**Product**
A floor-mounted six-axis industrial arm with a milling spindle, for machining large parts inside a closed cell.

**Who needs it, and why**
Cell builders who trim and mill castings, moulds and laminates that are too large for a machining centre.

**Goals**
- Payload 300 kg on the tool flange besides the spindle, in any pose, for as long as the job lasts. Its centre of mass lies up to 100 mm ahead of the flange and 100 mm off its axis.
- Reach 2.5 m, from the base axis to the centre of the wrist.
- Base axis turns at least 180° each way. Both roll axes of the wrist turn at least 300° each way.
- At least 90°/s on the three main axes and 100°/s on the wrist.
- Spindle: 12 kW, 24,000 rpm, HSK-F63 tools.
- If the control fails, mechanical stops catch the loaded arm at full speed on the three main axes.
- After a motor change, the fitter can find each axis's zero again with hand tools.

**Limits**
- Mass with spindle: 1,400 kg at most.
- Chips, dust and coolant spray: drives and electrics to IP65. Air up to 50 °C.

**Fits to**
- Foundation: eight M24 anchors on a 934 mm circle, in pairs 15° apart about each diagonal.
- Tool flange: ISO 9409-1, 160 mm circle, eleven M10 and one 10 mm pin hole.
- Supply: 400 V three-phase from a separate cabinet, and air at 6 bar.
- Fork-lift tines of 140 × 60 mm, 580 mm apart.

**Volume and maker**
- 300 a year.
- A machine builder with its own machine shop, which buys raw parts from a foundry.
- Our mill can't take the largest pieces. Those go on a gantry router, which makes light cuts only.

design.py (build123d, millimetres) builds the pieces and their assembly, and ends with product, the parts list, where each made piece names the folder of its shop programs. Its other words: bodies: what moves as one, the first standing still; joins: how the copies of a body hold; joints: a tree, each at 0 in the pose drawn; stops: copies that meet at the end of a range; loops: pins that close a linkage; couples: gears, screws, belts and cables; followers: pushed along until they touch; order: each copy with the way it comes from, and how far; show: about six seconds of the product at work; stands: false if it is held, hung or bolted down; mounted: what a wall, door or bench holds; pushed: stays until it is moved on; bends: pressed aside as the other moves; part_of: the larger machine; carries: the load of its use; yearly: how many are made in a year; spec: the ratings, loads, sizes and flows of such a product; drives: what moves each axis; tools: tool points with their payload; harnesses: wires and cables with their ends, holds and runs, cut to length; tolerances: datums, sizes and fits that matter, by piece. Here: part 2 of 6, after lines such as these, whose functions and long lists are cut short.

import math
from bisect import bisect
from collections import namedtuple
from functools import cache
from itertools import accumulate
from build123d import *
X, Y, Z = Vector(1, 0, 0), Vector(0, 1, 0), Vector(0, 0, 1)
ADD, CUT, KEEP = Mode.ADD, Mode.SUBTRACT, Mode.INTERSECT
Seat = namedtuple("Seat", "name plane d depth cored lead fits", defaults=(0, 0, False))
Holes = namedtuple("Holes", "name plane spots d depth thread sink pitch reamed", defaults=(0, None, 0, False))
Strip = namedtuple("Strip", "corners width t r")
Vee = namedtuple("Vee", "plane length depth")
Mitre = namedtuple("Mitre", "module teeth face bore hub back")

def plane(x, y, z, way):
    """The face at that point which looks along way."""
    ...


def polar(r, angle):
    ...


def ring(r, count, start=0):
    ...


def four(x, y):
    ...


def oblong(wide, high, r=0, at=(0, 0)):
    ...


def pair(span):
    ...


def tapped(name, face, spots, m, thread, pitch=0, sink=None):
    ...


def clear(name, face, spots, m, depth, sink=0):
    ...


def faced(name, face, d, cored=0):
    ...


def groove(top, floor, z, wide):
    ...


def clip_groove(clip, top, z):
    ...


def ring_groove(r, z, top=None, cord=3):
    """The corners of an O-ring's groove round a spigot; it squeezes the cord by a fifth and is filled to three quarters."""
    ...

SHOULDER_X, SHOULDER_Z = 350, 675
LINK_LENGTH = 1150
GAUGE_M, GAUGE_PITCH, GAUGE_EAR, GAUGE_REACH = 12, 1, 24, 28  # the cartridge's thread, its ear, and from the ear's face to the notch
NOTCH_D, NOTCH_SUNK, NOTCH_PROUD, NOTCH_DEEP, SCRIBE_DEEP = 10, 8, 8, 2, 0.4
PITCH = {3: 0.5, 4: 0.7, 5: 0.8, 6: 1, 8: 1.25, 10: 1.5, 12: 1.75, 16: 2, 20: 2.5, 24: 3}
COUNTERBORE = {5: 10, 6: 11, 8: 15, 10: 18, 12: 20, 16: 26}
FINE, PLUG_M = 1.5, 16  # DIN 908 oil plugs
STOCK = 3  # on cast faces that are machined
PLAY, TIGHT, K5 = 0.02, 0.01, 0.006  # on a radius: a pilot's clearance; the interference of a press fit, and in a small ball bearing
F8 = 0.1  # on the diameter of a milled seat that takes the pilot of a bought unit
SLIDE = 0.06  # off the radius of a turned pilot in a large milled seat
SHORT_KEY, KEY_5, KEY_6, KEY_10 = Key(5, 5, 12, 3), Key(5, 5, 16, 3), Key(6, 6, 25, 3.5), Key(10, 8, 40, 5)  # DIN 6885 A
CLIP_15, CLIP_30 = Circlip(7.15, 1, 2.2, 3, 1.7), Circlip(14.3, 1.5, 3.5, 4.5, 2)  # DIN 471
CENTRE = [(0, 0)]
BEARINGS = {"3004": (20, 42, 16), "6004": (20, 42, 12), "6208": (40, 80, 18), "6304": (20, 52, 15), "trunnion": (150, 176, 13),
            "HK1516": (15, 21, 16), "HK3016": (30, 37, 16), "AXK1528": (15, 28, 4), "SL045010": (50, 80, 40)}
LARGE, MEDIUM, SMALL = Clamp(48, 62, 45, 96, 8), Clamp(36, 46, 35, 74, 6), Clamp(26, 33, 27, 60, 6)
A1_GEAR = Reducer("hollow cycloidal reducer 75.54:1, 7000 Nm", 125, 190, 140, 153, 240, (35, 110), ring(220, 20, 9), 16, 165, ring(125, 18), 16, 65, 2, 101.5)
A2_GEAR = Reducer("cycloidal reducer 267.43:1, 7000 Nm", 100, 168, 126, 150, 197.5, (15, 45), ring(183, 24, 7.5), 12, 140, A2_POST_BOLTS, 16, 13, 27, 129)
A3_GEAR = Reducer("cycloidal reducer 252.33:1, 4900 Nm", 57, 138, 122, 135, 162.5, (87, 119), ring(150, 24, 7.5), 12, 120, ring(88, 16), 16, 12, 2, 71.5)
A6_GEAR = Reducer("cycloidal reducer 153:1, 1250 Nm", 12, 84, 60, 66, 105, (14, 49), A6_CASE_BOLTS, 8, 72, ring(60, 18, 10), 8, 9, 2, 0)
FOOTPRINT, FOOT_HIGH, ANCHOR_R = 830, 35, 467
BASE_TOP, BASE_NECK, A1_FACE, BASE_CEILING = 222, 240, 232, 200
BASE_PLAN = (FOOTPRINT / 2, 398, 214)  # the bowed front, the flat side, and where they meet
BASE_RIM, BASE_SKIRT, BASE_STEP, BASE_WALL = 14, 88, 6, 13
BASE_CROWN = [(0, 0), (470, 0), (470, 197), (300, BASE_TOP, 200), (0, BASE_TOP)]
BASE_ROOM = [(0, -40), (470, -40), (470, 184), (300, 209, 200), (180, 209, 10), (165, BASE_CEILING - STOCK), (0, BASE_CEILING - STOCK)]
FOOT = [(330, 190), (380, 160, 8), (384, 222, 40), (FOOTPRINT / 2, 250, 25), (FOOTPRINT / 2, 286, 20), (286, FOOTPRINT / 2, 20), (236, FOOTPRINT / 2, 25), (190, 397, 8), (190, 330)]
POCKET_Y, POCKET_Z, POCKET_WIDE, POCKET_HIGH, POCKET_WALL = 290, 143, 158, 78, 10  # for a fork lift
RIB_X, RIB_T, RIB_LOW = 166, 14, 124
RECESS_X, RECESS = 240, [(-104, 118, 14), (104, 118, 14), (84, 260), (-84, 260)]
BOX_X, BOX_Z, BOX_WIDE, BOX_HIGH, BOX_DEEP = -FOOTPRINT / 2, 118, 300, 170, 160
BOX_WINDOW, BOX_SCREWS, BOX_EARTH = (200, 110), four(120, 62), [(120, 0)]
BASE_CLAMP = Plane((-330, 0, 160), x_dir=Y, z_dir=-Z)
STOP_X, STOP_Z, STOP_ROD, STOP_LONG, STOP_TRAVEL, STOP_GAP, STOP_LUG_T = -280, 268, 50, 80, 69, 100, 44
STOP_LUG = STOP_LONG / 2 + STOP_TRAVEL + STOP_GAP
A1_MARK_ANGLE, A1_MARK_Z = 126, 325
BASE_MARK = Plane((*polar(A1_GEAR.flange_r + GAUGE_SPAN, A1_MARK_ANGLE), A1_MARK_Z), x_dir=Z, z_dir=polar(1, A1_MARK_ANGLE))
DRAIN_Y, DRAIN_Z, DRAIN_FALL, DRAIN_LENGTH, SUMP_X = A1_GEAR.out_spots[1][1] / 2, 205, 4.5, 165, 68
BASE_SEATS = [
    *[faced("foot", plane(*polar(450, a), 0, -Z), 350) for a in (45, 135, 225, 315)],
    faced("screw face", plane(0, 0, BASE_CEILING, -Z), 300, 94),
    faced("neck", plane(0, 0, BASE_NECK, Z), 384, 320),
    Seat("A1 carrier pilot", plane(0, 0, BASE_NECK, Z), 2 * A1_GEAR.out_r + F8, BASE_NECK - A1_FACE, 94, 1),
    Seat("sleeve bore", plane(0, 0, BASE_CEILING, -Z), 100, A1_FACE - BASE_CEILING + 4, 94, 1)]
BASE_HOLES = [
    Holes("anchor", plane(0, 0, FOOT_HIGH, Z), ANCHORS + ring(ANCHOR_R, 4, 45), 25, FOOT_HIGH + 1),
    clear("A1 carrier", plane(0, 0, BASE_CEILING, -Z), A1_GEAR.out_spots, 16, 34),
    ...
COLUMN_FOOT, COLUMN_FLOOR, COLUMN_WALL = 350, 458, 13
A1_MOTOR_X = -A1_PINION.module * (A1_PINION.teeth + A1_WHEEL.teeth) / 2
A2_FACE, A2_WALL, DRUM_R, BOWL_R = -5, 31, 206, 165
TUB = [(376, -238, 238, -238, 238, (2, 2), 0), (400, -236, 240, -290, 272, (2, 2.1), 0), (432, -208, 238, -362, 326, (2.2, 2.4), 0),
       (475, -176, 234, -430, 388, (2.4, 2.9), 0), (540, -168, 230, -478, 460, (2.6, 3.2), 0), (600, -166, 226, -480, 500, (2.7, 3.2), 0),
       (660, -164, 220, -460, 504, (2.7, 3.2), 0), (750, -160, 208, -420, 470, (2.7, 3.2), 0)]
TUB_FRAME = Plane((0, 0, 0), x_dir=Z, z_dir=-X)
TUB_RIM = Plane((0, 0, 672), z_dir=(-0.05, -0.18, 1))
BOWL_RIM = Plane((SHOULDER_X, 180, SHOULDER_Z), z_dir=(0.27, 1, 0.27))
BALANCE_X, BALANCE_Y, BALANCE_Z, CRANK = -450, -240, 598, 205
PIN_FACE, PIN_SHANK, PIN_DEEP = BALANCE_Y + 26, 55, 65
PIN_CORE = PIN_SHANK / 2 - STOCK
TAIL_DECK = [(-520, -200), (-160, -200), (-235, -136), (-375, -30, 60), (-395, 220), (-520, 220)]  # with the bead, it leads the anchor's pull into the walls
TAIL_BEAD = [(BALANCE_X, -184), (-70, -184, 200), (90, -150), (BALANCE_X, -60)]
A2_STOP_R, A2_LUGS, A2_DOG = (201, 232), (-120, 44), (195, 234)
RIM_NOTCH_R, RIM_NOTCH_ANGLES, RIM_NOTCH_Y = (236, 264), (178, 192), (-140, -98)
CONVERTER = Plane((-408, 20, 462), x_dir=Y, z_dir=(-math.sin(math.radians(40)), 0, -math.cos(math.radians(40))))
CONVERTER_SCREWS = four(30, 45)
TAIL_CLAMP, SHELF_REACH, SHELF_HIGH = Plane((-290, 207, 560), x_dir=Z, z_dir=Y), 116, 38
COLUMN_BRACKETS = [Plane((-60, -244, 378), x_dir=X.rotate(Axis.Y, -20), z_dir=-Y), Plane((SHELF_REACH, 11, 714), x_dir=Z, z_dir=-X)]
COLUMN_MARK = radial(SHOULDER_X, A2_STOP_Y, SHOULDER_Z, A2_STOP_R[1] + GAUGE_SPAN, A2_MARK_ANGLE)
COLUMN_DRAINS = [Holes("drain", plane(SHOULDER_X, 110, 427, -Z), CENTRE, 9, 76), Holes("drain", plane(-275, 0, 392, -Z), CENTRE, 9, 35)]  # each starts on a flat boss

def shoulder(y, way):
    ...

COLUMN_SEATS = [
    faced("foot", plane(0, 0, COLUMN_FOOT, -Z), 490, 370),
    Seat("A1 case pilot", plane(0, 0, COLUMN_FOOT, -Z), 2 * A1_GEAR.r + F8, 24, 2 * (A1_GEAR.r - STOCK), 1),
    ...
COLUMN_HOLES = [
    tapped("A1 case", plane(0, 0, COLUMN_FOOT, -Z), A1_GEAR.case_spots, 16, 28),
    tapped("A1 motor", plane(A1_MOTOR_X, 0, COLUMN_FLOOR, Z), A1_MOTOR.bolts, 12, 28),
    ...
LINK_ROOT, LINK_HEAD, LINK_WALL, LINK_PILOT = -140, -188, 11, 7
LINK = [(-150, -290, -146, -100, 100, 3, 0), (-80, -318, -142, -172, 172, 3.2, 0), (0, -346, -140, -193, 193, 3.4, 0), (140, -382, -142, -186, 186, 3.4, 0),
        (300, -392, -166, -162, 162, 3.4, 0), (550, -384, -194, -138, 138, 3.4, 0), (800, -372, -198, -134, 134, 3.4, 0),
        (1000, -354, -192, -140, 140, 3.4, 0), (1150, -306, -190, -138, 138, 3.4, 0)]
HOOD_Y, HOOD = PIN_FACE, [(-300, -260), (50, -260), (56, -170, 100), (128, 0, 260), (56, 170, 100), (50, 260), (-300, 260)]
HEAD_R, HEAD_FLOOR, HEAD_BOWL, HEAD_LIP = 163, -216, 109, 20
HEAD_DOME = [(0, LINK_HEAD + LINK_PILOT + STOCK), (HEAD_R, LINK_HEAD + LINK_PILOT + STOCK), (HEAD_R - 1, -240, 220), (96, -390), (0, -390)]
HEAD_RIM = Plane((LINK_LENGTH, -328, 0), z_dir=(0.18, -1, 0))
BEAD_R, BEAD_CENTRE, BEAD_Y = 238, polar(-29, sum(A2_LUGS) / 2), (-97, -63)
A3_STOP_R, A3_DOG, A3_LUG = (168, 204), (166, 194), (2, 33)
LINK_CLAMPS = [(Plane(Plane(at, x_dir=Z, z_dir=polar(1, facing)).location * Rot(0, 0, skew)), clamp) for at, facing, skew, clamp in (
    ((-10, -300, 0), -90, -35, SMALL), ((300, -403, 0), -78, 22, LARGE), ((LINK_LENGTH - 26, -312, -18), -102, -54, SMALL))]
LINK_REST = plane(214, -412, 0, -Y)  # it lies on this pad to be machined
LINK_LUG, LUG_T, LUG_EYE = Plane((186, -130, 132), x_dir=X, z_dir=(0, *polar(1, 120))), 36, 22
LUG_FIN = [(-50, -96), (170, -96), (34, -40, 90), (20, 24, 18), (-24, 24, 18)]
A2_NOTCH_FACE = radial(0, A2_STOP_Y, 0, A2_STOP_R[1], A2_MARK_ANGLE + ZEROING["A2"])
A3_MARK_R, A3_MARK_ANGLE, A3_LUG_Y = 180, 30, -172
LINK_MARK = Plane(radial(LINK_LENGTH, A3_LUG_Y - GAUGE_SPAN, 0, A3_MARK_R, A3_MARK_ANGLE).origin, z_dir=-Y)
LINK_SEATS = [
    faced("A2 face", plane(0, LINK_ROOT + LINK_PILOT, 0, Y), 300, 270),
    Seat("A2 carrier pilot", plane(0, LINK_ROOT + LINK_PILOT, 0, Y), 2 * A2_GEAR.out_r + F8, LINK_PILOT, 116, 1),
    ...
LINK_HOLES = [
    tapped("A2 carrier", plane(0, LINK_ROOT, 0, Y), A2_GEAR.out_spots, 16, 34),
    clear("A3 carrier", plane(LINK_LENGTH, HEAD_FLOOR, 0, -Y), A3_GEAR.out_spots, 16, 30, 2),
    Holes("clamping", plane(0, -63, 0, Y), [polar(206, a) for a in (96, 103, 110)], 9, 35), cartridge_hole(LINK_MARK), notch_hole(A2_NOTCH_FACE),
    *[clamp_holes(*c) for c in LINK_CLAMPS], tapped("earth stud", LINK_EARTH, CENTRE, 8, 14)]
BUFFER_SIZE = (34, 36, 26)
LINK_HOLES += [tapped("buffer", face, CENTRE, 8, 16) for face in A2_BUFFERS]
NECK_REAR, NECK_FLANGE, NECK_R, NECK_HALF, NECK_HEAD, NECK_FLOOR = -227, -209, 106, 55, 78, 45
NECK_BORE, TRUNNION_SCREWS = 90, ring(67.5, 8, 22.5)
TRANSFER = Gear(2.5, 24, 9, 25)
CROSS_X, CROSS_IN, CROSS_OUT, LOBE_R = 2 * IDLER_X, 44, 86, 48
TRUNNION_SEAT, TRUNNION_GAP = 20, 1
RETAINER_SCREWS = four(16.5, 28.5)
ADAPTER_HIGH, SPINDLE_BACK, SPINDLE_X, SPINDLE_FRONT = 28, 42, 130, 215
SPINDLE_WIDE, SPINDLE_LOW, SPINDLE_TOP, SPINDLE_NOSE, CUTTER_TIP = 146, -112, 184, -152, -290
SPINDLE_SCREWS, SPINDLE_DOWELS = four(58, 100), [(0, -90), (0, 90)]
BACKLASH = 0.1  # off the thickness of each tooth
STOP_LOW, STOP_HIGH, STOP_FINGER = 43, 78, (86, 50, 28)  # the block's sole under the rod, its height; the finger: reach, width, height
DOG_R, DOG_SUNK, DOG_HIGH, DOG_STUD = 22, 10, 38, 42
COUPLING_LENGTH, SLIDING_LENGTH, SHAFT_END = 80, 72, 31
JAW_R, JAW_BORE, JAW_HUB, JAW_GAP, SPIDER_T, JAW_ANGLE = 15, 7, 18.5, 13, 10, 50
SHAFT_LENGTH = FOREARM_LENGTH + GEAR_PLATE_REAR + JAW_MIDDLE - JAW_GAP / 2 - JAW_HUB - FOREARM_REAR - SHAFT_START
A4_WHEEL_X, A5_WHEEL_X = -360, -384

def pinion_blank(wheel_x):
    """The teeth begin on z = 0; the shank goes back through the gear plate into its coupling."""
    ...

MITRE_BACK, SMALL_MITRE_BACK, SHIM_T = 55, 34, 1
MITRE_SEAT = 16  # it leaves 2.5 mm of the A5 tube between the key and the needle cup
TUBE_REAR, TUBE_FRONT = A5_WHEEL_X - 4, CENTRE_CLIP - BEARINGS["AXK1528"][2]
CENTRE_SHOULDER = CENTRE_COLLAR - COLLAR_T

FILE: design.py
# Behind each mitre gear lies a shim, picked from 0.5 to 1.5 mm to give the mounting distance that is marked on its lapped pair.
LARGE_MITRE, SMALL_MITRE = Mitre(2.5, 26, 14, MITRE_SEAT, 23, MITRE_BACK - SHIM_T), Mitre(2, 20, 8, 7.5, 12, SMALL_MITRE_BACK - SHIM_T)
TRANSFER_CLIP = CROSS_OUT + TRANSFER.end
CROSS_SHAFT = [(0, 16), (7.5 + TIGHT, 16, 0.5), (7.5 + TIGHT, SMALL_MITRE_BACK), (10 + K5, SMALL_MITRE_BACK, 0.5), (10 + K5, CROSS_IN + 15), (13, CROSS_IN + 15), (13, CROSS_OUT - 15),
               (10 + K5, CROSS_OUT - 15), (10 + K5, CROSS_OUT, 0.5), (7.5 - TIGHT, CROSS_OUT), *clip_groove(CLIP_15, 7.5 - TIGHT, TRANSFER_CLIP),
               (7.5 - TIGHT, TRANSFER_CLIP + 3, 0.5), (0, TRANSFER_CLIP + 3)]
TRANSFER_BLANK = [(7.5, 0, 0.5), (13, 0, 0.5), (13, TRANSFER.start), (32.5, TRANSFER.start, 1), (32.5, TRANSFER.end, 1), (7.5, TRANSFER.end, 0.5)]
IDLER_BLANK = [(10.5, TRANSFER.start, 0.5), (32.5, TRANSFER.start, 1), (32.5, TRANSFER.end, 1), (10.5, TRANSFER.end, 0.5)]
IDLER_PIN = [(0, -20.5), (11, -20.5, 0.5), (11, -17.5), (7.5 + TIGHT, -17.5), (7.5 + TIGHT, 22, 1), (0, 22)]
TRUNNION_RING, TRUNNION_BEARING = 50, CROSS_OUT - TRUNNION_SEAT + TRUNNION_GAP
TRUNNION_COLLAR = TRUNNION_BEARING + BEARINGS["trunnion"][2]
TRUNNION = [(22, 40, 0.5), (33, 40, 1), (33, 45), (60 - SLIDE, 45, 1), *ring_groove(60, TRUNNION_RING, 60 - SLIDE), (60 - SLIDE, NECK_HALF), (75 + 2 * TIGHT, NECK_HALF, 1),
            (75 + 2 * TIGHT, TRUNNION_COLLAR), (79, TRUNNION_COLLAR), (79, CROSS_OUT, 1), (26, CROSS_OUT, 0.5), (26, CROSS_IN), (22, CROSS_IN)]
TRUNNION_HOLES = [clear("neck", plane(0, 0, CROSS_OUT, Z), TRUNNION_SCREWS, 6, 32)._replace(sink=(12, 7)),  # these heads lie in the oil, on bonded seals
                  tapped("retainer", plane(0, 0, CROSS_OUT, Z), RETAINER_SCREWS, 5, 10)]
# Key seats: the key, the shaft's radius, the middle of the seat.
KEYSEATS = {"connecting shaft": [(KEY_6, 10, -SHAFT_END / 2), (KEY_5, JAW_BORE, SHAFT_LENGTH + JAW_HUB / 2)],
            "A4 pinion": [(KEY_5, JAW_BORE, pinion_blank(A4_WHEEL_X)[0][1] + JAW_HUB / 2)], "A5 pinion": [(KEY_5, JAW_BORE, pinion_blank(A5_WHEEL_X)[0][1] + JAW_HUB / 2)],
            "A5 tube": [(KEY_5, 15, A5_WHEEL_X + 10), (SHORT_KEY, MITRE_SEAT, TUBE_FRONT - 8)],
            "centre shaft": [(KEY_6, 10, CENTRE_SHOULDER - SHAFT_END / 2), (KEY_5, 7.5, -25)],
            "cross shaft": [(KEY_5, 7.5, 25), (KEY_5, 7.5, CROSS_OUT + 13)]}

# ISO 9409-1-160-11-M10
FLANGE_T, FLANGE_CIRCLE, DOWEL = 18, ring(80, 12), 10
TOOL_FLANGE = [(A6_GEAR.out_r, -FLANGE_T - 3, 0.5), (100, -FLANGE_T - 3, 1), (100, 0, 1), (50, 0, 1), (50, -FLANGE_T), (A6_GEAR.out_r, -FLANGE_T)]
TOOL_FLANGE_HOLES = [clear("A6 carrier", Plane.XY, A6_GEAR.out_spots, 8, FLANGE_T + 1, 9), tapped("tool", Plane.XY, FLANGE_CIRCLE[1:], 10, 24),
                     Holes("dowel", Plane.XY, FLANGE_CIRCLE[:1], DOWEL, 11, reamed=True)]
SEAL_GUARD = [(A6_GEAR.r - PLAY - 4 * TIGHT, 0, 0.5), (103, 0, 1), (103, 12, 2), (A6_GEAR.r - PLAY - 4 * TIGHT, 12, 0.5)]
FLANGE_LINE = Vee(Plane((0, 100, -10), x_dir=Z, z_dir=Y), 24, SCRIBE_DEEP)
GUARD_LINE = Vee(Plane((0, 103, 6), x_dir=Z, z_dir=Y), 14, SCRIBE_DEEP)
GAUGE_NOTCH = [(0, -NOTCH_SUNK), (NOTCH_D / 2 + 2 * TIGHT, -NOTCH_SUNK, 0.5), (NOTCH_D / 2 + 2 * TIGHT, NOTCH_PROUD, 0.5), (0, NOTCH_PROUD)]
NOTCH_VEE = Vee(plane(0, 0, NOTCH_PROUD, Z), NOTCH_D + 2, NOTCH_DEEP)
ADAPTER_T, ADAPTER_SCREWS, ADAPTER_DOWEL = 12, ring(44, 6, 30), [(44, 0)]
ADAPTER = [(0, -6), (50 - PLAY, -6, 1), (50 - PLAY, 0), (97, 0, 1), (97, ADAPTER_T, 1), (59, ADAPTER_T, -11), (58, ADAPTER_HIGH), (25 - PLAY, ADAPTER_HIGH),
           (25 - PLAY, ADAPTER_HIGH + 6, 1), (0, ADAPTER_HIGH + 6)]
ADAPTER_HOLES = [clear("flange", plane(0, 0, ADAPTER_T, Z), FLANGE_CIRCLE[1:], 10, ADAPTER_T + 1), tapped("plate", plane(0, 0, ADAPTER_HIGH, Z), ADAPTER_SCREWS, 8, 18),
                 Holes("flange dowel", plane(0, 0, ADAPTER_T, Z), FLANGE_CIRCLE[:1], DOWEL, ADAPTER_T + 1, reamed=True),
                 Holes("plate dowel", plane(0, 0, ADAPTER_HIGH, Z), ADAPTER_DOWEL, DOWEL, 11, reamed=True)]
SPINDLE_PLATE = (SPINDLE_WIDE, 224, SPINDLE_BACK - ADAPTER_HIGH)
SPINDLE_PLATE_PLAN, SPINDLE_PLATE_TOP = oblong(*SPINDLE_PLATE[:2], 8), plane(0, 0, SPINDLE_PLATE[2], Z)
SPINDLE_PLATE_SEATS = [Seat("pilot", SPINDLE_PLATE_TOP, 50, SPINDLE_PLATE[2] + 1, 0, 0.5)]
SPINDLE_PLATE_HOLES = [clear("adapter", SPINDLE_PLATE_TOP, ADAPTER_SCREWS, 8, 15, 8.5), clear("spindle", SPINDLE_PLATE_TOP, SPINDLE_SCREWS, 8, 15),
                       Holes("dowel", SPINDLE_PLATE_TOP, ADAPTER_DOWEL + SPINDLE_DOWELS, DOWEL, 15, reamed=True)]

# ---------------------------------------------------------------- counterbalance, measured along its axis from the anchor
# Oil on the rod's side pulls on 2100 mm2. A2's range moves the piston 233 mm, and 0.49 l into 2.7 l of nitrogen. As a real gas at 20 C it rises from
# 150 bar to 189 at rest and 221 in a fast move; at 55 C to 257, and to 273 if A2 overruns. A burst disc opens at the accumulators' 350 bar.
# With the arm stretched out that gives 7.8 kNm of the 13.6 kNm that weight and payload ask of A2.
# The eyes stand 599 to 831 mm apart, and 856 with the forward buffer crushed flat. The piston would meet the gland only at 864.
BORE_R, ROD_R, EYE_R, EYE_SHANK, EYE_T, STUD_M, STUD = 31.5, 18, 54, 88, 39, 24, 30
JAM_NUT = (36, 12)  # ISO 8675 M24x1.5: across flats, height. It locks the anchor's eye with the head upright.
BOTTOM_START, BOTTOM_STUD, TUBE_START, HEAD_START, HEAD_T, HEAD_PORT, ROD_LENGTH, PISTON_T = 104, 45, 116, 384, 60, 36, 348, 38
TUBE_LENGTH, TUBE_SPIGOT, PISTON_LAND, PISTON_RING = HEAD_START + 12 - TUBE_START, 39, 12, -6
ACCUMULATOR_X, ACCUMULATOR_LENGTH, GLAND_SCREWS = 87, 345, ring(41, 8, 22.5)
EYE_HALF = [(EYE_R, -EYE_R, EYE_R - 1), (EYE_R, EYE_R * math.sqrt(2) - EYE_R, 16), (25, EYE_R * math.sqrt(2) - 25, 24), (25, EYE_SHANK, 2)]
EYE = EYE_HALF + [(-x, y, r) for x, y, r in EYE_HALF[::-1]]
EYE_SEATS = [Seat("bearing", plane(0, 0, EYE_T, Z), BEARINGS["SL045010"][1], EYE_T + 1, 0, 1)]
EYE_HOLES = [tapped("stud", plane(0, EYE_SHANK, EYE_T / 2, Y), CENTRE, STUD_M, STUD + 3, FINE),
             tapped("grease nipple", plane(0, EYE_R - 1, 0, -Z), CENTRE, 6, 7),  # in the outer face; the grease passes under the stud
             Holes("grease way", plane(0, EYE_R - 3, EYE_T / 2, Y), CENTRE, 6, 14)]
# The bottom goes on after honing. It is welded through the whole wall, in a V of 60 degrees that its spigot backs:
# 1900 mm2 of throat, on which a full reach of A2 swings by 8 MPa.
TUBE_R, BOTTOM_T, WELD_ROOT = 40, TUBE_START - BOTTOM_START, BORE_R + 1
WELD_BEVEL = round((TUBE_R - WELD_ROOT) * math.tan(math.radians(30)), 1)
CYLINDER_BOTTOM = [(0, -BOTTOM_STUD), (12, -BOTTOM_STUD, 1.5), (12, -4), (10.8, -4), (10.8, 0), (TUBE_R, 0, 1), (TUBE_R, BOTTOM_T - WELD_BEVEL), (WELD_ROOT, BOTTOM_T),
                   (BORE_R - PLAY, BOTTOM_T), (BORE_R - PLAY, 18, 1), (0, 18)]
VENT = [tapped("breather", plane(0, 0, 0, -Z), [(0, 26)], 5, 7)._replace(depth=19)]  # for the air behind the piston
# The tube's spigot is turned true to its bore. Tube and head are honed in one pass after welding, so gland and piston run in one bore.
CYLINDER_TUBE = [(BORE_R, 0), (WELD_ROOT, 0), (TUBE_R, WELD_BEVEL), (TUBE_R, TUBE_LENGTH - 12), (TUBE_SPIGOT - PLAY, TUBE_LENGTH - 12),
                 (TUBE_SPIGOT - PLAY, TUBE_LENGTH, 1), (BORE_R, TUBE_LENGTH)]
HEAD_END = 110  # the lower end passes over the column's bracket while the rear buffer of A2 is crushed
CYLINDER_HEAD = [(HEAD_END, 18, 6), (30, 51, 60), (-30, 51, 60), (-HEAD_END, 18, 6), (-HEAD_END, -18, 6), (-30, -51, 60), (30, -51, 60), (HEAD_END, -18, 6)]
CYLINDER_HEAD_SEATS = [Seat("gland", plane(0, 0, HEAD_T, Z), 2 * BORE_R, HEAD_T - 11, 0, 1), Seat("tube", plane(0, 0, 0, -Z), 2 * TUBE_SPIGOT, 12, 0, 0.5)]
CYLINDER_HEAD_HOLES = [
    tapped("gland", plane(0, 0, HEAD_T, Z), GLAND_SCREWS, 8, 18),
    tapped("accumulator", plane(0, 0, 0, -Z), pair(2 * ACCUMULATOR_X), 20, 14, FINE)._replace(depth=HEAD_PORT + 4),
    *[tapped("end port", plane(HEAD_END * side, 0, HEAD_PORT, X * side), CENTRE, PLUG_M, 14, FINE) for side in (1, -1)],
    tapped("gauge port", plane(0, 51, HEAD_PORT, Y), CENTRE, PLUG_M, 14, FINE)._replace(depth=24),
    tapped("burst disc", plane(-ACCUMULATOR_X, 0, HEAD_T, Z), CENTRE, PLUG_M, 14, FINE)._replace(depth=HEAD_T - HEAD_PORT),
    *[Holes("oil way", plane((HEAD_END - 18) * side, 0, HEAD_PORT, X * side), CENTRE, 10, 64) for side in (1, -1)]]
GLAND_T, GLAND_SPIGOT, GLAND_RING = 14, 16, -8
GLAND_HOLES = [clear("head", plane(0, 0, GLAND_T, Z), GLAND_SCREWS, 8, GLAND_T + 1)]
# Rod and piston run on a bush and two guide rings; metal stays GUIDE_GAP off metal. A back-up ring behind each polyurethane U-cup closes that gap.
ROD_SEAL, PISTON_SEAL, BACK_UP_T, ROD_SEAL_Z = (36, 46, 8), (53, 63, 8), 1.5, 3
SEAL_GROOVE = ROD_SEAL[2] + BACK_UP_T + 0.5
GUIDE_GAP, GLAND_END, GLAND_NOSE, ROD_BUSH, ROD_WIPER, GUIDE_RING = 0.2, 26, 28, (36, 40, 15), (36, 45, 7), (58, 63, 5.6)
# An ear clamp closes each cuff of the bellows, and the air in it goes in and out by a hole in the underside of its first fold
CUFF_T, ROD_CUFF, BELLOWS_VENT, CUFF_BAND, CUFF_EAR, CUFF_SQUEEZE = 2.5, 8, 3, (7, 0.6), (6, 3), 0.3  # the band: width, thickness; its pinched ear: width, height
GLAND = [(ROD_BUSH[1] / 2, -GLAND_SPIGOT, 0.5), (BORE_R - PLAY, -GLAND_SPIGOT, 1.5), *ring_groove(BORE_R, GLAND_RING), (BORE_R - PLAY, 0), (49, 0, 1), (49, GLAND_T, 1),
         (GLAND_NOSE, GLAND_T), (GLAND_NOSE, GLAND_END, 1), (ROD_WIPER[1] / 2, GLAND_END, 0.5), (ROD_WIPER[1] / 2, GLAND_END - ROD_WIPER[2]),
         (ROD_R + GUIDE_GAP, GLAND_END - ROD_WIPER[2]), *groove(ROD_R + GUIDE_GAP, ROD_SEAL[1] / 2, ROD_SEAL_Z, SEAL_GROOVE)[::-1],
         (ROD_R + GUIDE_GAP, ROD_BUSH[2] - GLAND_SPIGOT), (ROD_BUSH[1] / 2, ROD_BUSH[2] - GLAND_SPIGOT)]
PISTON_ROD = [(0, -PISTON_T), (12, -PISTON_T, 1.5), (12, -PISTON_LAND - 4), (10.8, -PISTON_LAND - 4), (10.8, -PISTON_LAND), (14 - PLAY, -PISTON_LAND, 1),
              *ring_groove(14, PISTON_RING), (14 - PLAY, 0), (ROD_R - PLAY, 0, 0.5), (ROD_R - PLAY, ROD_LENGTH, 1.5), (10.8, ROD_LENGTH), (10.8, ROD_LENGTH + 4),
              (12, ROD_LENGTH + 4), (12, ROD_LENGTH + STUD, 1.5), (0, ROD_LENGTH + STUD)]
ROD_FLATS = [Seat("spanner flat", plane(ROD_R * side, 0, ROD_LENGTH - 24, X * side), 26, 2) for side in (1, -1)]
PISTON_R, PISTON_SEAL_Z, GUIDE_RINGS_Z = BORE_R - GUIDE_GAP, 14, (3.5, 28.5)
PISTON = [(12, 0), (PISTON_R, 0, 1), *groove(PISTON_R, GUIDE_RING[0] / 2, GUIDE_RINGS_Z[0], GUIDE_RING[2]), *groove(PISTON_R, PISTON_SEAL[0] / 2, PISTON_SEAL_Z, SEAL_GROOVE),
          *groove(PISTON_R, GUIDE_RING[0] / 2, GUIDE_RINGS_Z[1], GUIDE_RING[2]), (PISTON_R, PISTON_T, 1), (14, PISTON_T, 1),
          (14, PISTON_T - PISTON_LAND - 1), (12, PISTON_T - PISTON_LAND - 1)]
PISTON_HOLES = [Holes("pin spanner", plane(0, 0, 0, -Z), pair(40), 6, 7)]
# The pin carries 46 kN in a fast reach, and 54 kN at 55 C: 92 MPa of bending where its journal blends into the shank, and 85 MPa at the casting. Over A2's range that
# swings by +-110 MPa in the blend (Kf 1.55) and +-145 MPa at the press seat (Kf 2.2), where 42CrMo4 endures 300. The bearing's C of 102 kN is two and a half times the pull at rest.
PIN_R, PIN_SEAT, PIN_BLEND, PIN_SCREWS = BEARINGS["SL045010"][0] / 2, 6, 5, pair(26)
PIN_END = PIN_SEAT + BEARINGS["SL045010"][2]
BALANCE_PIN = [(0, -PIN_DEEP), (PIN_SHANK / 2 + 4 * TIGHT, -PIN_DEEP, 1.5), (PIN_SHANK / 2 + 4 * TIGHT, 0.5), (PIN_R - TIGHT, 3, -PIN_BLEND), (PIN_R - TIGHT, PIN_END, 1), (0, PIN_END)]
BALANCE_PIN_HOLES = [tapped("cap", plane(0, 0, PIN_END, Z), PIN_SCREWS, 8, 16)]
PIN_SPACER = [(PIN_SHANK / 2 + 1, 0), (31.5, 0, 0.5), (31.5, PIN_SEAT, 2), (PIN_R + 0.1, PIN_SEAT), (PIN_R + 0.1, PIN_SEAT - 1)]

# ---------------------------------------------------------------- plates, brackets and boxes
PIN_CAP_R, PIN_CAP_T, RETAINER_T = 44, 6, 2
PIN_CAP_HOLES = [clear("pin", plane(0, 0, PIN_CAP_T, Z), PIN_SCREWS, 8, PIN_CAP_T + 1)]
RETAINER_R, RETAINER_HOLES = (22, 38.5), [clear("screw", plane(0, 0, RETAINER_T, Z), RETAINER_SCREWS, 5, RETAINER_T + 1)]
STOP_RING_R, STOP_RING_T, STOP_RING_SCREWS, STOP_DOG = (194, 234), 20, ring(214, 10, 18), [(214, 0)]
STOP_RING_SEATS = [Seat("dog", plane(*STOP_DOG[0], STOP_RING_T, Z), 2 * DOG_R + F8, DOG_SUNK)]
STOP_RING_HOLES = [clear("case", plane(0, 0, STOP_RING_T, Z), STOP_RING_SCREWS, 10, STOP_RING_T + 1, 10.5), Holes("dog", plane(0, 0, STOP_RING_T, Z), STOP_DOG, 25, STOP_RING_T + 1),
                   Holes("drain", plane(0, 0, STOP_RING_T, Z), A1_GEAR.case_spots[3::5], 9, STOP_RING_T + 1)]
STOP_BLOCK_HALF = [(STOP_FINGER[0], STOP_FINGER[1] / 2, 3), (33, STOP_FINGER[1] / 2, 11), (33, STOP_LONG / 2, 3), (-35, STOP_LONG / 2, 3)]
STOP_BLOCK_PLAN = STOP_BLOCK_HALF + [(x, -y, r) for x, y, r in STOP_BLOCK_HALF[::-1]]
STOP_BLOCK_SEATS = [Seat("top of the finger", plane(STOP_FINGER[0], 0, STOP_HIGH, Z), 104, STOP_HIGH - STOP_FINGER[2]),
                    Seat("rod", plane(0, STOP_LONG / 2, STOP_LOW, Y), STOP_ROD, STOP_LONG + 1, 0, 1)]
BUFFER_PLAN = oblong(*BUFFER_SIZE[:2], 4)
BUFFER_SLEEVE = (8.4, 11, 6)
BUFFER_HOLES = [Holes("sleeve", plane(0, 0, BUFFER_SIZE[2], Z), CENTRE, BUFFER_SLEEVE[1], BUFFER_SIZE[2] + 1, sink=(COUNTERBORE[8], BUFFER_SIZE[2] - BUFFER_SLEEVE[2]))]
BRACKET_T, BOX_T = 5, 3


def angle_bracket(high, reach, width):
    return Strip([(BRACKET_T / 2, -14), (BRACKET_T / 2, high - BRACKET_T / 2), (reach, high - BRACKET_T / 2)], width, BRACKET_T, 1.5 * BRACKET_T)


def clamp_bolts(face, clamp):
    return clear("conduit clamp", face, pair(clamp.span), clamp.m, BRACKET_T + 1)


def bracket_holes(span, *others):
    return [clear("casting", plane(BRACKET_T, 0, 0, X), pair(span), 8, BRACKET_T + 1), *others]


COLUMN_SHELF, COLUMN_SHELF_CLAMP = angle_bracket(SHELF_HIGH, SHELF_REACH + 64, 64), (plane(SHELF_REACH, 0, SHELF_HIGH - BRACKET_T, -Z), LARGE)

# Beside the shoulder the clamp stands on top of that bracket, which keeps the conduit's loop above the stop lugs of the base
LOOP_CLAMP = (plane(SHELF_REACH, 0, SHELF_HIGH, Z), LARGE)
INNER_SHELF, INNER_SHELF_CLAMP = angle_bracket(64, 60, 96), (Plane((42, 0, 64), x_dir=Y, z_dir=Z), SMALL)
OUTER_SHELF, OUTER_SHELF_CLAMP = angle_bracket(50, 82, 124), (Plane((62, 0, 50), x_dir=Y, z_dir=Z), LARGE)
VALVE_SHELF, VALVE_SHELF_CLAMP = angle_bracket(46, 62, 300), (Plane((42, -110, 46), x_dir=Y, z_dir=Z), SMALL)
VALVE_SEAT, VALVE_SIZE, VALVE_SCREWS = Plane((38, 40, 46), x_dir=-Y, z_dir=Z), (210, 40, 56), pair(190)
COLUMN_SHELF_HOLES = bracket_holes(36, clamp_bolts(*COLUMN_SHELF_CLAMP))
INNER_SHELF_HOLES = bracket_holes(36, clamp_bolts(*INNER_SHELF_CLAMP))
OUTER_SHELF_HOLES = bracket_holes(36, clamp_bolts(*OUTER_SHELF_CLAMP))
VALVE_SHELF_HOLES = bracket_holes(100, clamp_bolts(*VALVE_SHELF_CLAMP), clear("valve", VALVE_SEAT, VALVE_SCREWS, 6, BRACKET_T + 1))
HOSE_ARM = Strip([(-34, BRACKET_T / 2), (136, BRACKET_T / 2), (136, -28)], 80, BRACKET_T, 1.5 * BRACKET_T)
HOSE_ARM_AT, HOSE_ARM_SCREWS = plane(168, -SPINDLE_WIDE / 2, 176, -Y), [(-22, -32), (22, -32)]
HOSE_LEAN = 36  # the clamp leans toward the wrist, which eases the bend at its mouth when A6 winds the hose up
HOSE_ARM_CLAMP = (Plane((86, 14, 0), x_dir=(*polar(1, HOSE_LEAN), 0), z_dir=-Z), SMALL)
HOSE_ARM_HOLES = [clear("spindle", plane(0, 0, BRACKET_T, Z), HOSE_ARM_SCREWS, 6, BRACKET_T + 1), clamp_bolts(*HOSE_ARM_CLAMP)]

# Both boxes close on closed-cell EPDM foam, which a spacer round each screw lets the cover squeeze by a third.
GASKET_T, GASKET_SPACER = 3, (5.3, 10, 2)


def gasket_holes(spots):
    return [Holes("spacer", plane(0, 0, GASKET_T, Z), spots, GASKET_SPACER[1] + 0.4, GASKET_T + 1)]


# The connector box lies with its back on z = 0 and x across the base. Two walls and a frame are TIG-welded to it all round.
BOX_HALF, BOX_FRAME = BOX_WIDE / 2 - BOX_T / 2, 22
CONNECTOR_BOX = Strip([(-BOX_HALF, BOX_DEEP), (-BOX_HALF, BOX_T / 2), (BOX_HALF, BOX_T / 2), (BOX_HALF, BOX_DEEP)], BOX_HIGH, BOX_T, BOX_T)
BOX_WALL_HALF = [(BOX_WIDE / 2 - BOX_T, BOX_T, BOX_T), (BOX_WIDE / 2 - BOX_T, BOX_DEEP)]
BOX_WALL = BOX_WALL_HALF + [(-x, *rest) for x, *rest in BOX_WALL_HALF[::-1]]
# Frame, gasket and panel have x upward.
PANEL_PLAN, FRAME_WINDOW = oblong(BOX_HIGH + 2 * BOX_FRAME, BOX_WIDE + 2 * BOX_FRAME, 9), oblong(BOX_HIGH - 2 * BOX_T, BOX_WIDE - 2 * BOX_T, 3)
PANEL_SCREWS, LOOM_GLAND_AT = four(97, 162) + four(97, 54) + ring(162, 2, 90), (0, BOX_Z + MEDIUM.high - BASE_CLAMP.origin.Z)
LOOM_GLAND_M = 63
CONNECTOR_BOX_HOLES = [clear("base", plane(0, 0, BOX_T, Z), BOX_SCREWS + BOX_EARTH, 8, BOX_T + 1), Holes("loom gland", plane(0, 0, BOX_T, Z), [LOOM_GLAND_AT], LOOM_GLAND_M + 0.4, BOX_T + 1)]
FRAME_HOLES = [Holes("clinch nut", plane(0, 0, BOX_T, Z), PANEL_SCREWS, 6.4, BOX_T + 1)]
MOTOR_SOCKET_AT, MOTOR_SOCKET_SCREWS, SPINDLE_SOCKET_AT = (36, 0), four(16, 65), (-22, 0)
ROUND_SOCKETS_AT, AIR_INLETS_AT = [(-14, 48), (-14, -48)], [(-8, 84), (-8, -84)]  # data, and the tool's signals
MOTOR_SOCKET_WINDOW = oblong(36, 112, 3, MOTOR_SOCKET_AT)
CONNECTOR_PANEL_HOLES = [clear("box", plane(0, 0, BOX_T, Z), PANEL_SCREWS, 5, BOX_T + 1),
                         clear("motor socket", plane(*MOTOR_SOCKET_AT, BOX_T, Z), MOTOR_SOCKET_SCREWS, 4, BOX_T + 1),
                         Holes("round socket", plane(0, 0, BOX_T, Z), ROUND_SOCKETS_AT, 25.4, BOX_T + 1),
                         Holes("spindle socket", plane(0, 0, BOX_T, Z), [SPINDLE_SOCKET_AT], 40.4, BOX_T + 1),
                         Holes("air inlet", plane(0, 0, BOX_T, Z), AIR_INLETS_AT, 16.4, BOX_T + 1)]

# The converter box and its boards
CASE_SIZE, CASE_WALL, LID_T, BOARD_Z, BOARD_T = (220, 176, 50), 6, 5, 14, 1.6
LID_PLAN, LID_SCREWS = oblong(*CASE_SIZE[:2], 10), four(101, 79)
LID_HOLES = [clear("box", plane(0, 0, LID_T, Z), LID_SCREWS, 5, LID_T + 1)]
GASKET_WINDOW = oblong(CASE_SIZE[0] - 2 * CASE_WALL - 2, CASE_SIZE[1] - 2 * CASE_WALL - 2, 30)
CONVERTER_BOARD, CONVERTER_BOARD_AT, CONVERTER_BOARD_SCREWS = (90, 144), (-46, 0), [(-38, 65), (-38, -65), (20, 65), (20, -65), (20, 0)]
SOCKET_X, SOCKET_Y = 36, (60, 40, 20, -20, -40, -60)
SOCKET_PEGS = [(SOCKET_X + 4.3, y + off) for y in SOCKET_Y for off in (-2.35, 2.35)]  # Micro-Fit 43045
MEMORY_BOARD, MEMORY_BOARD_AT, MEMORY_BOARD_SCREWS = (42, 24), (66, -64), pair(33)
BOARD_POSTS = [(at[0] + x, at[1] + y) for at, spots in ((CONVERTER_BOARD_AT, CONVERTER_BOARD_SCREWS), (MEMORY_BOARD_AT, MEMORY_BOARD_SCREWS)) for x, y in spots]
GLAND_FACE = plane(CASE_SIZE[0] / 2 + 2, 0, 26, X)
CASE_SEATS = [faced("lid face", plane(0, 0, CASE_SIZE[2], Z), 290, 150)]
CASE_HOLES = [clear("column", plane(0, 0, CASE_WALL, Z), CONVERTER_SCREWS, 6, CASE_WALL + 1), tapped("lid", plane(0, 0, CASE_SIZE[2], Z), LID_SCREWS, 5, 12),
              tapped("board", plane(0, 0, BOARD_Z, Z), BOARD_POSTS, 3, 8), tapped("cable gland", GLAND_FACE, CENTRE, 32, 14, FINE)]


# ================================================================ features

def outline(corners, on=Plane.XY):
    """A sketch through corners (u, v), or (u, v, radius) where one is rounded."""
    with BuildSketch(on) as sketch:
        Polygon(*[corner[:2] for corner in corners], align=None)
        for corner in corners:
            if len(corner) > 2:
                fillet(sketch.vertices().sort_by_distance(corner[:2])[0], corner[2])
    return sketch.sketch


def spin(corners, on=Plane.XY, mode=ADD):
    """Revolves corners (r, z) about the plane's normal."""
    revolve(outline(corners, Plane(on.origin, x_dir=on.x_dir, z_dir=-on.y_dir)), Axis(on.origin, on.z_dir), mode=mode)


def chamfered(profile):
    """A turned profile's points: a corner (r, z, c) is broken by c; one with a negative c is to be rounded by that radius."""
    points = []
    for before, corner, after in zip(profile[-1:] + profile, profile, profile[1:] + profile[:1]):
        here = Vector(corner[:2])
        if len(corner) > 2 and corner[2] > 0:
            points += [tuple(here + (Vector(p[:2]) - here).normalized() * corner[2])[:2] for p in (before, after)]
        else:
            points.append((*corner[:2], *[-c for c in corner[2:]]))
    return points


def turn(profile, on=Plane.XY, mode=ADD):
    spin(chamfered(profile), on, mode)


def barrel(r, start, end, on=Plane.XY, bore=0, mode=ADD):
    spin([(bore, start), (r, start), (r, end), (bore, end)], on, mode)


def prism(corners, start, end, on=Plane.XY, mode=ADD):
    extrude(outline(corners, on.offset(start)), end - start, dir=on.z_dir, mode=mode)


def octagon(wide, high, corner, at=(0, 0)):
    return chamfered(oblong(wide, high, corner, at))


def pad(face, wide, high, deep, r=8):
    """A drafted boss whose top is the face."""
    extrude(outline(oblong(wide, high, r), face), deep, dir=-face.z_dir, taper=-6)


def oval_pad(face, radii, deep):
    """An oval boss whose top is the face. Its foot draws in toward the forearm's middle plane, into the wall."""
    ovals = []
    for level, shift in ((0, 0), (-deep, -face.origin.Y / 3)):
        with BuildSketch(face.offset(level), mode=Mode.PRIVATE) as oval:
            with Locations((0, shift)):
                Ellipse(*radii)
        ovals.append(oval.sketch)
    loft(ovals)


def blend(piece, r):
    """Rounds the corner that the last feature left."""
    fillet(piece.edges(Select.NEW), r)


def sector(radii, angles, start, end, x=0, z=0, r=3, mode=ADD):
    """Part of a ring about a level axis, from y = start to end; angles rise from +x toward +z."""
    u, v = polar(1, angles[0])
    section = oblong(radii[1] - radii[0], end - start, r, (sum(radii) / 2, (start + end) / 2))
    revolve(outline(section, Plane((x, 0, z), x_dir=(u, 0, v), z_dir=(-v, 0, u))), Axis((x, 0, z), -Y), angles[1] - angles[0], mode=mode)


def spotted(face, spots):
    return [face.location * Pos(x, y) for x, y in spots]


def machine(seats):
    for seat in seats:
        r = seat.d / 2
        mouth = [(r, -seat.lead), (r + seat.lead, 0), (r + seat.lead, STOCK)] if seat.lead else [(r, 1)]
        spin([(0, -seat.depth), (r, -seat.depth), *mouth, (0, mouth[-1][1])], seat.plane, CUT)


def core_size(holes):
    if holes.reamed:
        return holes.d - 0.2 if holes.d <= 13 else round(holes.d) - 0.5
    return round(holes.d - (holes.pitch or PITCH[holes.d]) + 0.01, 1) if holes.thread else holes.d


def core_depth(holes):
    return holes.depth + holes.reamed


def drill(patterns):
    tools = []
    for holes in patterns:
        r = core_size(holes) / 2
        steps = [(holes.sink[0] / 2, holes.sink[1])] if holes.sink else []
        steps += [(holes.d / 2, holes.thread or holes.depth)] * bool(holes.thread or holes.reamed) + [(r, core_depth(holes))] * bool(r)
        tops = [-0.5] + [depth for _, depth in steps]
        wall = [(radius, -z) for (radius, depth), top in zip(steps, tops) for z in (top, depth)]
        with BuildPart(mode=Mode.PRIVATE) as tool:
            spin([(0, 0.5), *wall, (0, -tops[-1] - 0.6 * r)])
        tools += [place * tool.part for place in spotted(holes.plane, holes.spots)]
    if tools:
        add(tools, mode=CUT)


def keyseat(key, r, z):
    with BuildSketch(Plane((r - key.sunk, 0, z), x_dir=Z, z_dir=X)) as slot:
        SlotOverall(key.length, key.width)
    extrude(slot.sketch, key.height, mode=CUT)


def keyway_top(key, r):
    return r - key.sunk + key.height + 0.3


def keyway(key, r, start, end):
    prism(oblong(keyway_top(key, r), key.width, at=(keyway_top(key, r) / 2, 0)), start, end, mode=CUT)


def tooth_gap(module, count):
    """The gap between two involute teeth of 20 degrees, on +x of the wheel's centre."""
    pitch = module * count / 2
    base, root, tip = pitch * math.cos(math.radians(20)), pitch - 1.25 * module, pitch + 1.1 * module

    def flank(r, side):
        roll = [math.tan(a) - a for a in (math.acos(min(base / r, 1)), math.radians(20))]
        return polar(r, side * math.degrees((math.pi * module / 2 + BACKLASH) / (2 * pitch) + roll[0] - roll[1]))

    low = max(base, root)
    with BuildSketch() as gap:
        with BuildLine():
            for side in (1, -1):
                ThreePointArc(*[flank(r, side) for r in (low, (low + tip) / 2, tip)])
                if low > root:
                    Line(flank(root, side), flank(low, side))
            Line(flank(root, 1), flank(root, -1))
            Polyline(flank(tip, 1), (tip + 1, 0), flank(tip, -1))
        make_face()
    return gap.sketch


def teeth(gear):
    """Cuts spur teeth; one of them stands on +x."""
    gap = tooth_gap(gear.module, gear.teeth)
    with BuildSketch(Plane.XY.offset(gear.start)) as gaps:
        with PolarLocations(0, gear.teeth, 180 / gear.teeth):
            add(gap)
    extrude(gaps.sketch, gear.end - gear.start, dir=Z, mode=CUT)


def section(x, y0, y1, z0, z1, n, mid, slope, spans):
    """The outline across x: y0 to y1 wide at height mid, z0 to z1 high. n: 2 is an ellipse, 6 nearly square. slope: the draft."""
    y, half, edges = (y0 + y1) / 2, (y1 - y0) / 2, []
    for high, power in zip((z1 - mid, z0 - mid), n):
        lean = min(slope * abs(high), 0.6 * half)
        turns = [k * math.pi / 400 for k in range(401)]
        rise = [abs(math.sin(t)) ** (2 / power) if 0 < k < 400 else 0 for k, t in enumerate(turns)]
        fine = [Vector(x, y + (half - lean * r) * math.copysign(abs(math.cos(t)) ** (2 / power), math.cos(t)), mid + high * r) for t, r in zip(turns, rise)]
        run = [0, *accumulate((b - a).length for a, b in zip(fine, fine[1:]))]
        spots = [(bisect(run, s := run[-1] * k / spans) - 1, s) for k in range(1, spans)]
        points = [fine[0], *(fine[i] + (fine[i + 1] - fine[i]) * ((s - run[i]) / (run[i + 1] - run[i])) for i, s in spots), fine[-1]]
        ways = [Vector(0, -lean, way * high).normalized() * (run[-1] / spans) for way in (1, -1)]
        edges.append(Edge.make_spline(points, ways, parameters=list(range(spans + 1)), scale=False))
    return Wire(edges)


def even(rows, count=16):
    """Rows at even steps, on curves that pass through the given ones and never overshoot them."""
    flat = [(*r[:5], *(r[5] if isinstance(r[5], tuple) else (r[5], r[5])), r[6]) for r in rows]
    steps = [math.hypot(b[0] - a[0], max(abs(v - u) for u, v in zip(a[1:5], b[1:5]))) for a, b in zip(flat, flat[1:])]
    rates = [[(v - u) / h for u, v in zip(a, b)] for a, b, h in zip(flat, flat[1:], steps)]
    slopes = [rates[0], *([2 * p * q / (p + q) if p * q > 0 else 0 for p, q in zip(a, b)] for a, b in zip(rates, rates[1:])), rates[-1]]
    out = []
    for i in range(count):
        s, k = i * sum(steps) / (count - 1), 0
        while k < len(steps) - 1 and s > steps[k]:
            s, k = s - steps[k], k + 1
        t, h = s / steps[k], steps[k]
        r = [(1 + 2 * t) * (1 - t) ** 2 * a + t * (1 - t) ** 2 * h * p + t * t * (3 - 2 * t) * b + t * t * (t - 1) * h * q
             for a, b, p, q in zip(flat[k], flat[k + 1], slopes[k], slopes[k + 1])]
        out.append((*r[:5], (r[5], r[6]), r[7]))
    return out


def flowing(rows, wall=0, on=Plane.XY, draft=1.5, spans=12):
    """A smooth solid along x through rows (x, y0, y1, z0, z1, n, mid); with wall, the room inside it."""
    def inward(k, i):
        a, b = rows[max(k - 1, 0)], rows[min(k + 1, len(rows) - 1)]
        return wall * math.hypot(1, (b[i] - a[i]) / (b[0] - a[0])) * (1 if i % 2 else -1)

    inner = [(r[0], *(r[i] + inward(k, i) for i in range(1, 5)), *r[5:]) for k, r in enumerate(rows)]
    return Solid.make_loft([on * section(*r, math.tan(math.radians(draft)), spans) for r in even(inner)])


# ================================================================ castings: the skin, the cored room, then seats and holes

def casting(skin, room, seats, holes):
    with BuildPart() as piece:
        add(skin)
        add(room, mode=CUT)
        machine(seats)
        drill(holes)
    return piece.part


def fork_pockets(wall, reach, mode):
    for side in (1, -1):
        prism(oblong(POCKET_WIDE + 2 * wall, POCKET_HIGH + 2 * wall, 20 + wall, (side * POCKET_Y, POCKET_Z)), -reach, reach, plane(0, 0, 0, X), mode)


def base_plan(z, inset, corner):
    front, side, meet = BASE_PLAN[0] - inset, BASE_PLAN[1] - inset, BASE_PLAN[2] - inset / 3
    with BuildSketch(Plane.XY.offset(z)) as plan:
        with BuildLine():
            for way in (1, -1):
                ThreePointArc((way * meet, -side), (way * front, 0), (way * meet, side))
                Line((-meet, way * side), (meet, way * side))
        make_face()
        fillet(plan.vertices(), corner)
    return plan.sketch


@cache
def base_skin():
    with BuildPart() as skirt:
        extrude(base_plan(BASE_RIM, 0, 46), BASE_SKIRT - BASE_RIM, dir=Z, taper=2)
        fillet(skirt.edges().group_by(Axis.Z)[-1], BASE_STEP - 1)
    with BuildPart() as skin:
        extrude(base_plan(BASE_RIM, BASE_STEP, 40), BASE_TOP, dir=Z, taper=2)
        spin(BASE_CROWN, mode=KEEP)
        fillet([edge for edge in skin.edges() if 190 < edge.bounding_box().min.Z < BASE_TOP - 8], 14)
        add(skirt.part)
        spin([(0, 210), (191, 210), (189, BASE_NECK + STOCK), (0, BASE_NECK + STOCK)])
        blend(skin, 6)
        for u, v in four(1, 1):
            prism([(u * x, v * y, *r) for x, y, *r in FOOT[::u * v]], -STOCK, FOOT_HIGH)
        pad(plane(BOX_X, 0, BOX_Z, -X), BOX_WIDE - 20, BOX_HIGH - 14, 50, 14)
        prism([(BASE_TOP - A1_MARK_Z - 6, -26), (14, -14, 12), (14, 14, 12), (BASE_TOP - A1_MARK_Z - 6, 26)], -GAUGE_EAR, 0, BASE_MARK)
        for side in (1, -1):  # the trailing stop's lugs
            prism([(-44, -64), (90, -64), (90, -46), (34, 40, 30), (-40, 40, 30)], -STOP_LUG_T / 2, STOP_LUG_T / 2, plane(STOP_X, side * (STOP_LUG + STOP_LUG_T / 2), STOP_Z, -Y))
    return skin.part


@cache
def base_room():
    with BuildPart() as room:
        extrude(base_plan(-40, BASE_STEP + BASE_WALL - 2, 30), BASE_TOP + 40, dir=Z, taper=2)
        spin(BASE_ROOM, mode=KEEP)
        fork_pockets(POCKET_WALL, 420, CUT)
        prism(oblong(232, 150, 24, (0, 181)), RECESS_X - 12, 420, plane(0, 0, 0, X), CUT)
        for side in (1, -1):  # ribs that lead the tilt from the neck into the pockets and the front recess
            prism(oblong(RIB_T, 2 * POCKET_Y, at=(side * RIB_X, 0)), RIB_LOW, BASE_TOP, mode=CUT)
            prism(oblong(2 * RIB_X, RIB_T, at=(0, side * RIB_X)), RIB_LOW, BASE_TOP, mode=CUT)
            prism(oblong(80, 12, at=(RIB_X + 44, side * 104)), RIB_LOW + 10, BASE_TOP, mode=CUT)
            for x in (-30, 20, 70):  # under the stop's lugs
                prism(oblong(RIB_T, 130, at=(STOP_X + x, side * (STOP_LUG + 50))), POCKET_Z, BASE_TOP, mode=CUT)
        prism(oblong(MEDIUM.span + 24, 32, 8), -60, 0, BASE_CLAMP, CUT)
        prism(oblong(32, 40, 10, (DRAIN_Y, DRAIN_Z + 4)), RIB_X, RECESS_X, plane(0, 0, 0, X), CUT)
        fork_pockets(0, 400, ADD)
        prism(RECESS, RECESS_X, 440, plane(0, 0, 0, X))
        prism(oblong(*BOX_WINDOW, 20), -45, 30, plane(BOX_X, 0, BOX_Z, -X))
        spin([(0, 190), (47, 190), (47, A1_FACE + STOCK), (A1_GEAR.out_r - STOCK, A1_FACE + STOCK), (A1_GEAR.out_r - STOCK - 1, 300), (0, 300)])
    return room.part


def make_base():
    return casting(base_skin(), base_room(), BASE_SEATS, BASE_HOLES)


def link_swing(wall):
    """The room that the link arm's root takes from the tub."""
    with BuildPart() as swing:
        prism(oblong(600, 300, at=(320, A2_FACE + 2 + wall - 150)), 300, 900)
        barrel(A1_GEAR.flange_r + 1 - wall, 300, 900, mode=CUT)
        barrel(A2_STOP_R[1] + 10 + wall, -300, A2_FACE + 2 + wall, shoulder(0, Y))
        barrel(CRANK + 56 + wall, -300, wall - 132, shoulder(0, Y))
    return swing.part


@cache
def column_skin():
    with BuildPart() as drum:
        spin([(0, A2_FACE - STOCK), (DRUM_R, A2_FACE - STOCK), (DRUM_R - 12, 320), (0, 320)], shoulder(0, Y))
        split(bisect_by=BOWL_RIM, keep=Keep.BOTTOM)
        fillet(drum.faces().filter_by(GeomType.PLANE).sort_by(Axis.Y)[-1].edges(), 20)
    with BuildPart() as skin:
        add(flowing(TUB, on=TUB_FRAME))
        split(bisect_by=TUB_RIM, keep=Keep.BOTTOM)
        split(bisect_by=BOWL_RIM.offset(-12), keep=Keep.BOTTOM)
        add(link_swing(0), mode=CUT)
        add(drum.part)
        blend(skin, 3)
        spin([(0, COLUMN_FOOT - STOCK), (A1_GEAR.flange_r, COLUMN_FOOT - STOCK), (A1_GEAR.flange_r + 4, 394, 14), (200, 420), (0, 420)])
        blend(skin, 8)
        sector((A2_STOP_R[0] + 2, 250), A2_DOG, -98, 0, SHOULDER_X, SHOULDER_Z)
        sector(RIM_NOTCH_R, RIM_NOTCH_ANGLES, *RIM_NOTCH_Y, SHOULDER_X, SHOULDER_Z, mode=CUT)
        spin([(0, STOCK), (50, STOCK, 4), (54, -110, 60), (46, -260, 44), (0, -260)], plane(BALANCE_X, PIN_FACE, BALANCE_Z, -Y))
        prism(TAIL_BEAD, BALANCE_Z + 10, BALANCE_Z + 24)
        pad(CONVERTER, 100, 130, 45)
        blend(skin, 6)
        pad(TAIL_CLAMP, LARGE.span + 24, 36, 56)
        blend(skin, 4)
        for face in COLUMN_BRACKETS:
            pad(face, 64, 28, 36)
        for drain in COLUMN_DRAINS:
            spin([(0, 0), (9, 0, 1), (11, -22), (0, -22)], drain.plane)
        ear = [(-14, 0, 4), (-14, -GAUGE_EAR, 4), (80, -GAUGE_EAR, 8), (80, -72), (116, -72), (104, 0, 24)]  # it reaches over the link arm's stop lug
        prism(ear, -13, 13, Plane(COLUMN_MARK.origin, x_dir=Y, z_dir=-COLUMN_MARK.y_dir))
    return skin.part


@cache
def column_room():
    with BuildPart() as bowl:
        barrel(DRUM_R - 26, 42, 300, shoulder(0, Y))
        split(bisect_by=BOWL_RIM.offset(-24), keep=Keep.BOTTOM)
        spin([(0, -40), (A2_GEAR.r - STOCK, -40), (A2_GEAR.r - STOCK, 8), (125, 8), (125, A2_WALL + STOCK), (BOWL_R, A2_WALL + STOCK), (BOWL_R, 300), (0, 300)], shoulder(0, Y))
    with BuildPart() as room:
        add(flowing(TUB[1:], COLUMN_WALL, TUB_FRAME))
        barrel(DRUM_R + 3, -20, 300, shoulder(0, Y), mode=CUT)
        add(link_swing(COLUMN_WALL), mode=CUT)
        prism(oblong(64, 26, 8), -60, 0, COLUMN_BRACKETS[1], CUT)
        prism(oblong(LARGE.span + 24, 36, 8), -30, 0, TAIL_CLAMP, CUT)
        spin([(0, 0), (58, 0), (56, -130), (34, -220), (20, -380), (0, -380)], plane(BALANCE_X, PIN_FACE, BALANCE_Z, -Y), CUT)
        prism(TAIL_DECK, BALANCE_Z + 8, BALANCE_Z + 26, mode=CUT)
        prism(oblong(400, 600, at=(SHOULDER_X + 160, 0)), 380, 800, mode=CUT)
        spin([(0, 380), (250, 380), (250, 402), (204, 402, 6), (160, COLUMN_FLOOR - 3, 20), (0, COLUMN_FLOOR - 3)], mode=CUT)
        barrel(74, 440, COLUMN_FLOOR + STOCK, mode=CUT)
        prism(oblong(196, 196, 28, (A1_MOTOR_X, 0)), 434, COLUMN_FLOOR + STOCK, mode=CUT)
        barrel(62, 380, 440, plane(A1_MOTOR_X, 0, 0, Z), mode=CUT)
        spin([(0, 310), (A1_GEAR.r - STOCK, 310), (A1_GEAR.r - STOCK, 372), (A1_GEAR.r + 2, 372), (A1_GEAR.r + 2, 394, 6), (152, 438, 12), (53, 438), (53, 480), (0, 480)])
        barrel(48, 388, 480, plane(A1_MOTOR_X, 0, 0, Z))
        add(bowl.part)
        spin([(0, -226), (19, -226), (19, -PIN_DEEP - 30), (PIN_CORE, -PIN_DEEP - 10), (PIN_CORE, 30), (0, 30)], plane(BALANCE_X, PIN_FACE, BALANCE_Z, -Y))
    return room.part


def make_column():
    return casting(column_skin(), column_room(), COLUMN_SEATS, COLUMN_HOLES)


@cache
def link_skin():
    root, head = plane(0, 0, 0, Y), plane(LINK_LENGTH, 0, 0, Y)
    with BuildPart() as cup:
        spin(HEAD_DOME, head)
        split(bisect_by=HEAD_RIM, keep=Keep.BOTTOM)
        fillet(cup.faces().filter_by(GeomType.PLANE).sort_by(Axis.Y)[0].edges(), HEAD_LIP)
    with BuildPart() as bead:
        sector((180, BEAD_R), (A2_LUGS[0] - 10, A2_LUGS[1] + 10), *BEAD_Y, *BEAD_CENTRE, r=8)
        sector((190, BEAD_R + 20), A2_LUGS, BEAD_Y[0] - 10, BEAD_Y[1] + 10, mode=KEEP)
    with BuildPart() as lug:
        prism(LUG_FIN, -LUG_T / 2, LUG_T / 2, LINK_LUG)
        fillet(lug.faces().filter_by(LINK_LUG).edges().filter_by(lambda edge: LINK_LUG.to_local_coords(edge.center()).Y > LUG_FIN[0][1] + 1), 7)
    with BuildPart() as skin:
        add(flowing(LINK))
        prism(HOOD, -420, HOOD_Y, root, CUT)
        blend(skin, 3)
        spin([(0, -62), (197, -62, 4), (199, -168, 40), (156, -208, 10), (150, -250, 14), (0, -250)], root)
        add(cup.part)
        blend(skin, 12)
        add(bead.part)
        pad(A2_NOTCH_FACE, 20, 20, 14)
        sector(A3_STOP_R, A3_DOG, -205, -138, LINK_LENGTH)
        sector((150, A3_MARK_R + 14), (A3_MARK_ANGLE - 6, A3_MARK_ANGLE + 6), LINK_MARK.origin.Y, LINK_MARK.origin.Y + GAUGE_EAR, LINK_LENGTH, r=4)  # the zeroing lug
        blend(skin, 4)
        spin([(0, STOCK), (40, STOCK), (46, -8, 6), (50, -72, 10), (0, -72)], plane(0, PIN_FACE, CRANK, -Y))
        blend(skin, 4)
        for face, clamp in LINK_CLAMPS[:2]:
            pad(face, clamp.span + 24, 40, 54 if clamp == SMALL else 36)
            blend(skin, 4)
        pad(LINK_REST, 70, 100, 32)
        add(lug.part)
    return skin.part


@cache
def link_room():
    root, head = plane(0, 0, 0, Y), plane(LINK_LENGTH, 0, 0, Y)
    with BuildPart() as room:
        add(flowing(LINK[2:], LINK_WALL))
        prism([(-40, -300), (96, -300), (96, -140), (40, -110), (40, 110), (96, 140), (96, 300), (-40, 300)], -420, -100, root, CUT)
        barrel(150, LINK_ROOT - 46, -100, root, mode=CUT)
        barrel(HEAD_BOWL + 12, -400, -100, head, mode=CUT)
        prism(oblong(LARGE.span + 24, 36, 8), -30, 0, LINK_CLAMPS[1][0], CUT)
        spin([(0, -160), (54, -160, 6), (62, LINK_ROOT - 46, 6), (133, LINK_ROOT - 46, 10), (131, -238, 10), (0, -238)], root)
        spin([(0, HEAD_FLOOR - 14), (66, HEAD_FLOOR - 14, 3), (70, HEAD_FLOOR, 3), (HEAD_BOWL - 2, HEAD_FLOOR, 5), (HEAD_BOWL, -380), (0, -380)], head)
        barrel(LUG_EYE / 2, -LUG_T, LUG_T, LINK_LUG)
        prism(oblong(SMALL.span + 18, 26, 6), -96, 0, LINK_CLAMPS[2][0], CUT)
        prism(oblong(76, 110, 30), -190, -90, plane(LINK_LENGTH, -266, 0, X))
        spin([(0, -30), (176, -30), (174, LINK_ROOT + LINK_PILOT + STOCK, 5), (A2_GEAR.out_r - STOCK, LINK_ROOT + LINK_PILOT + STOCK),
              (A2_GEAR.out_r - STOCK, LINK_ROOT + STOCK), (62, LINK_ROOT + STOCK), (58, LINK_ROOT - 6), (0, LINK_ROOT - 6)], root)
        spin([(0, -150), (A3_GEAR.out_r - STOCK, -150), (A3_GEAR.out_r - STOCK, LINK_HEAD + STOCK), (62, LINK_HEAD + STOCK), (56, LINK_HEAD - 16, 5), (0, LINK_HEAD - 16)], head)
        spin([(0, -100), (PIN_CORE, -100), (PIN_CORE, STOCK), (EYE_R + 8, STOCK, 3), (EYE_R + 9, 90), (0, 90)], plane(0, PIN_FACE, CRANK, -Y))
    return room.part


def make_link_arm():
    return casting(link_skin(), link_room(), LINK_SEATS, LINK_HOLES)
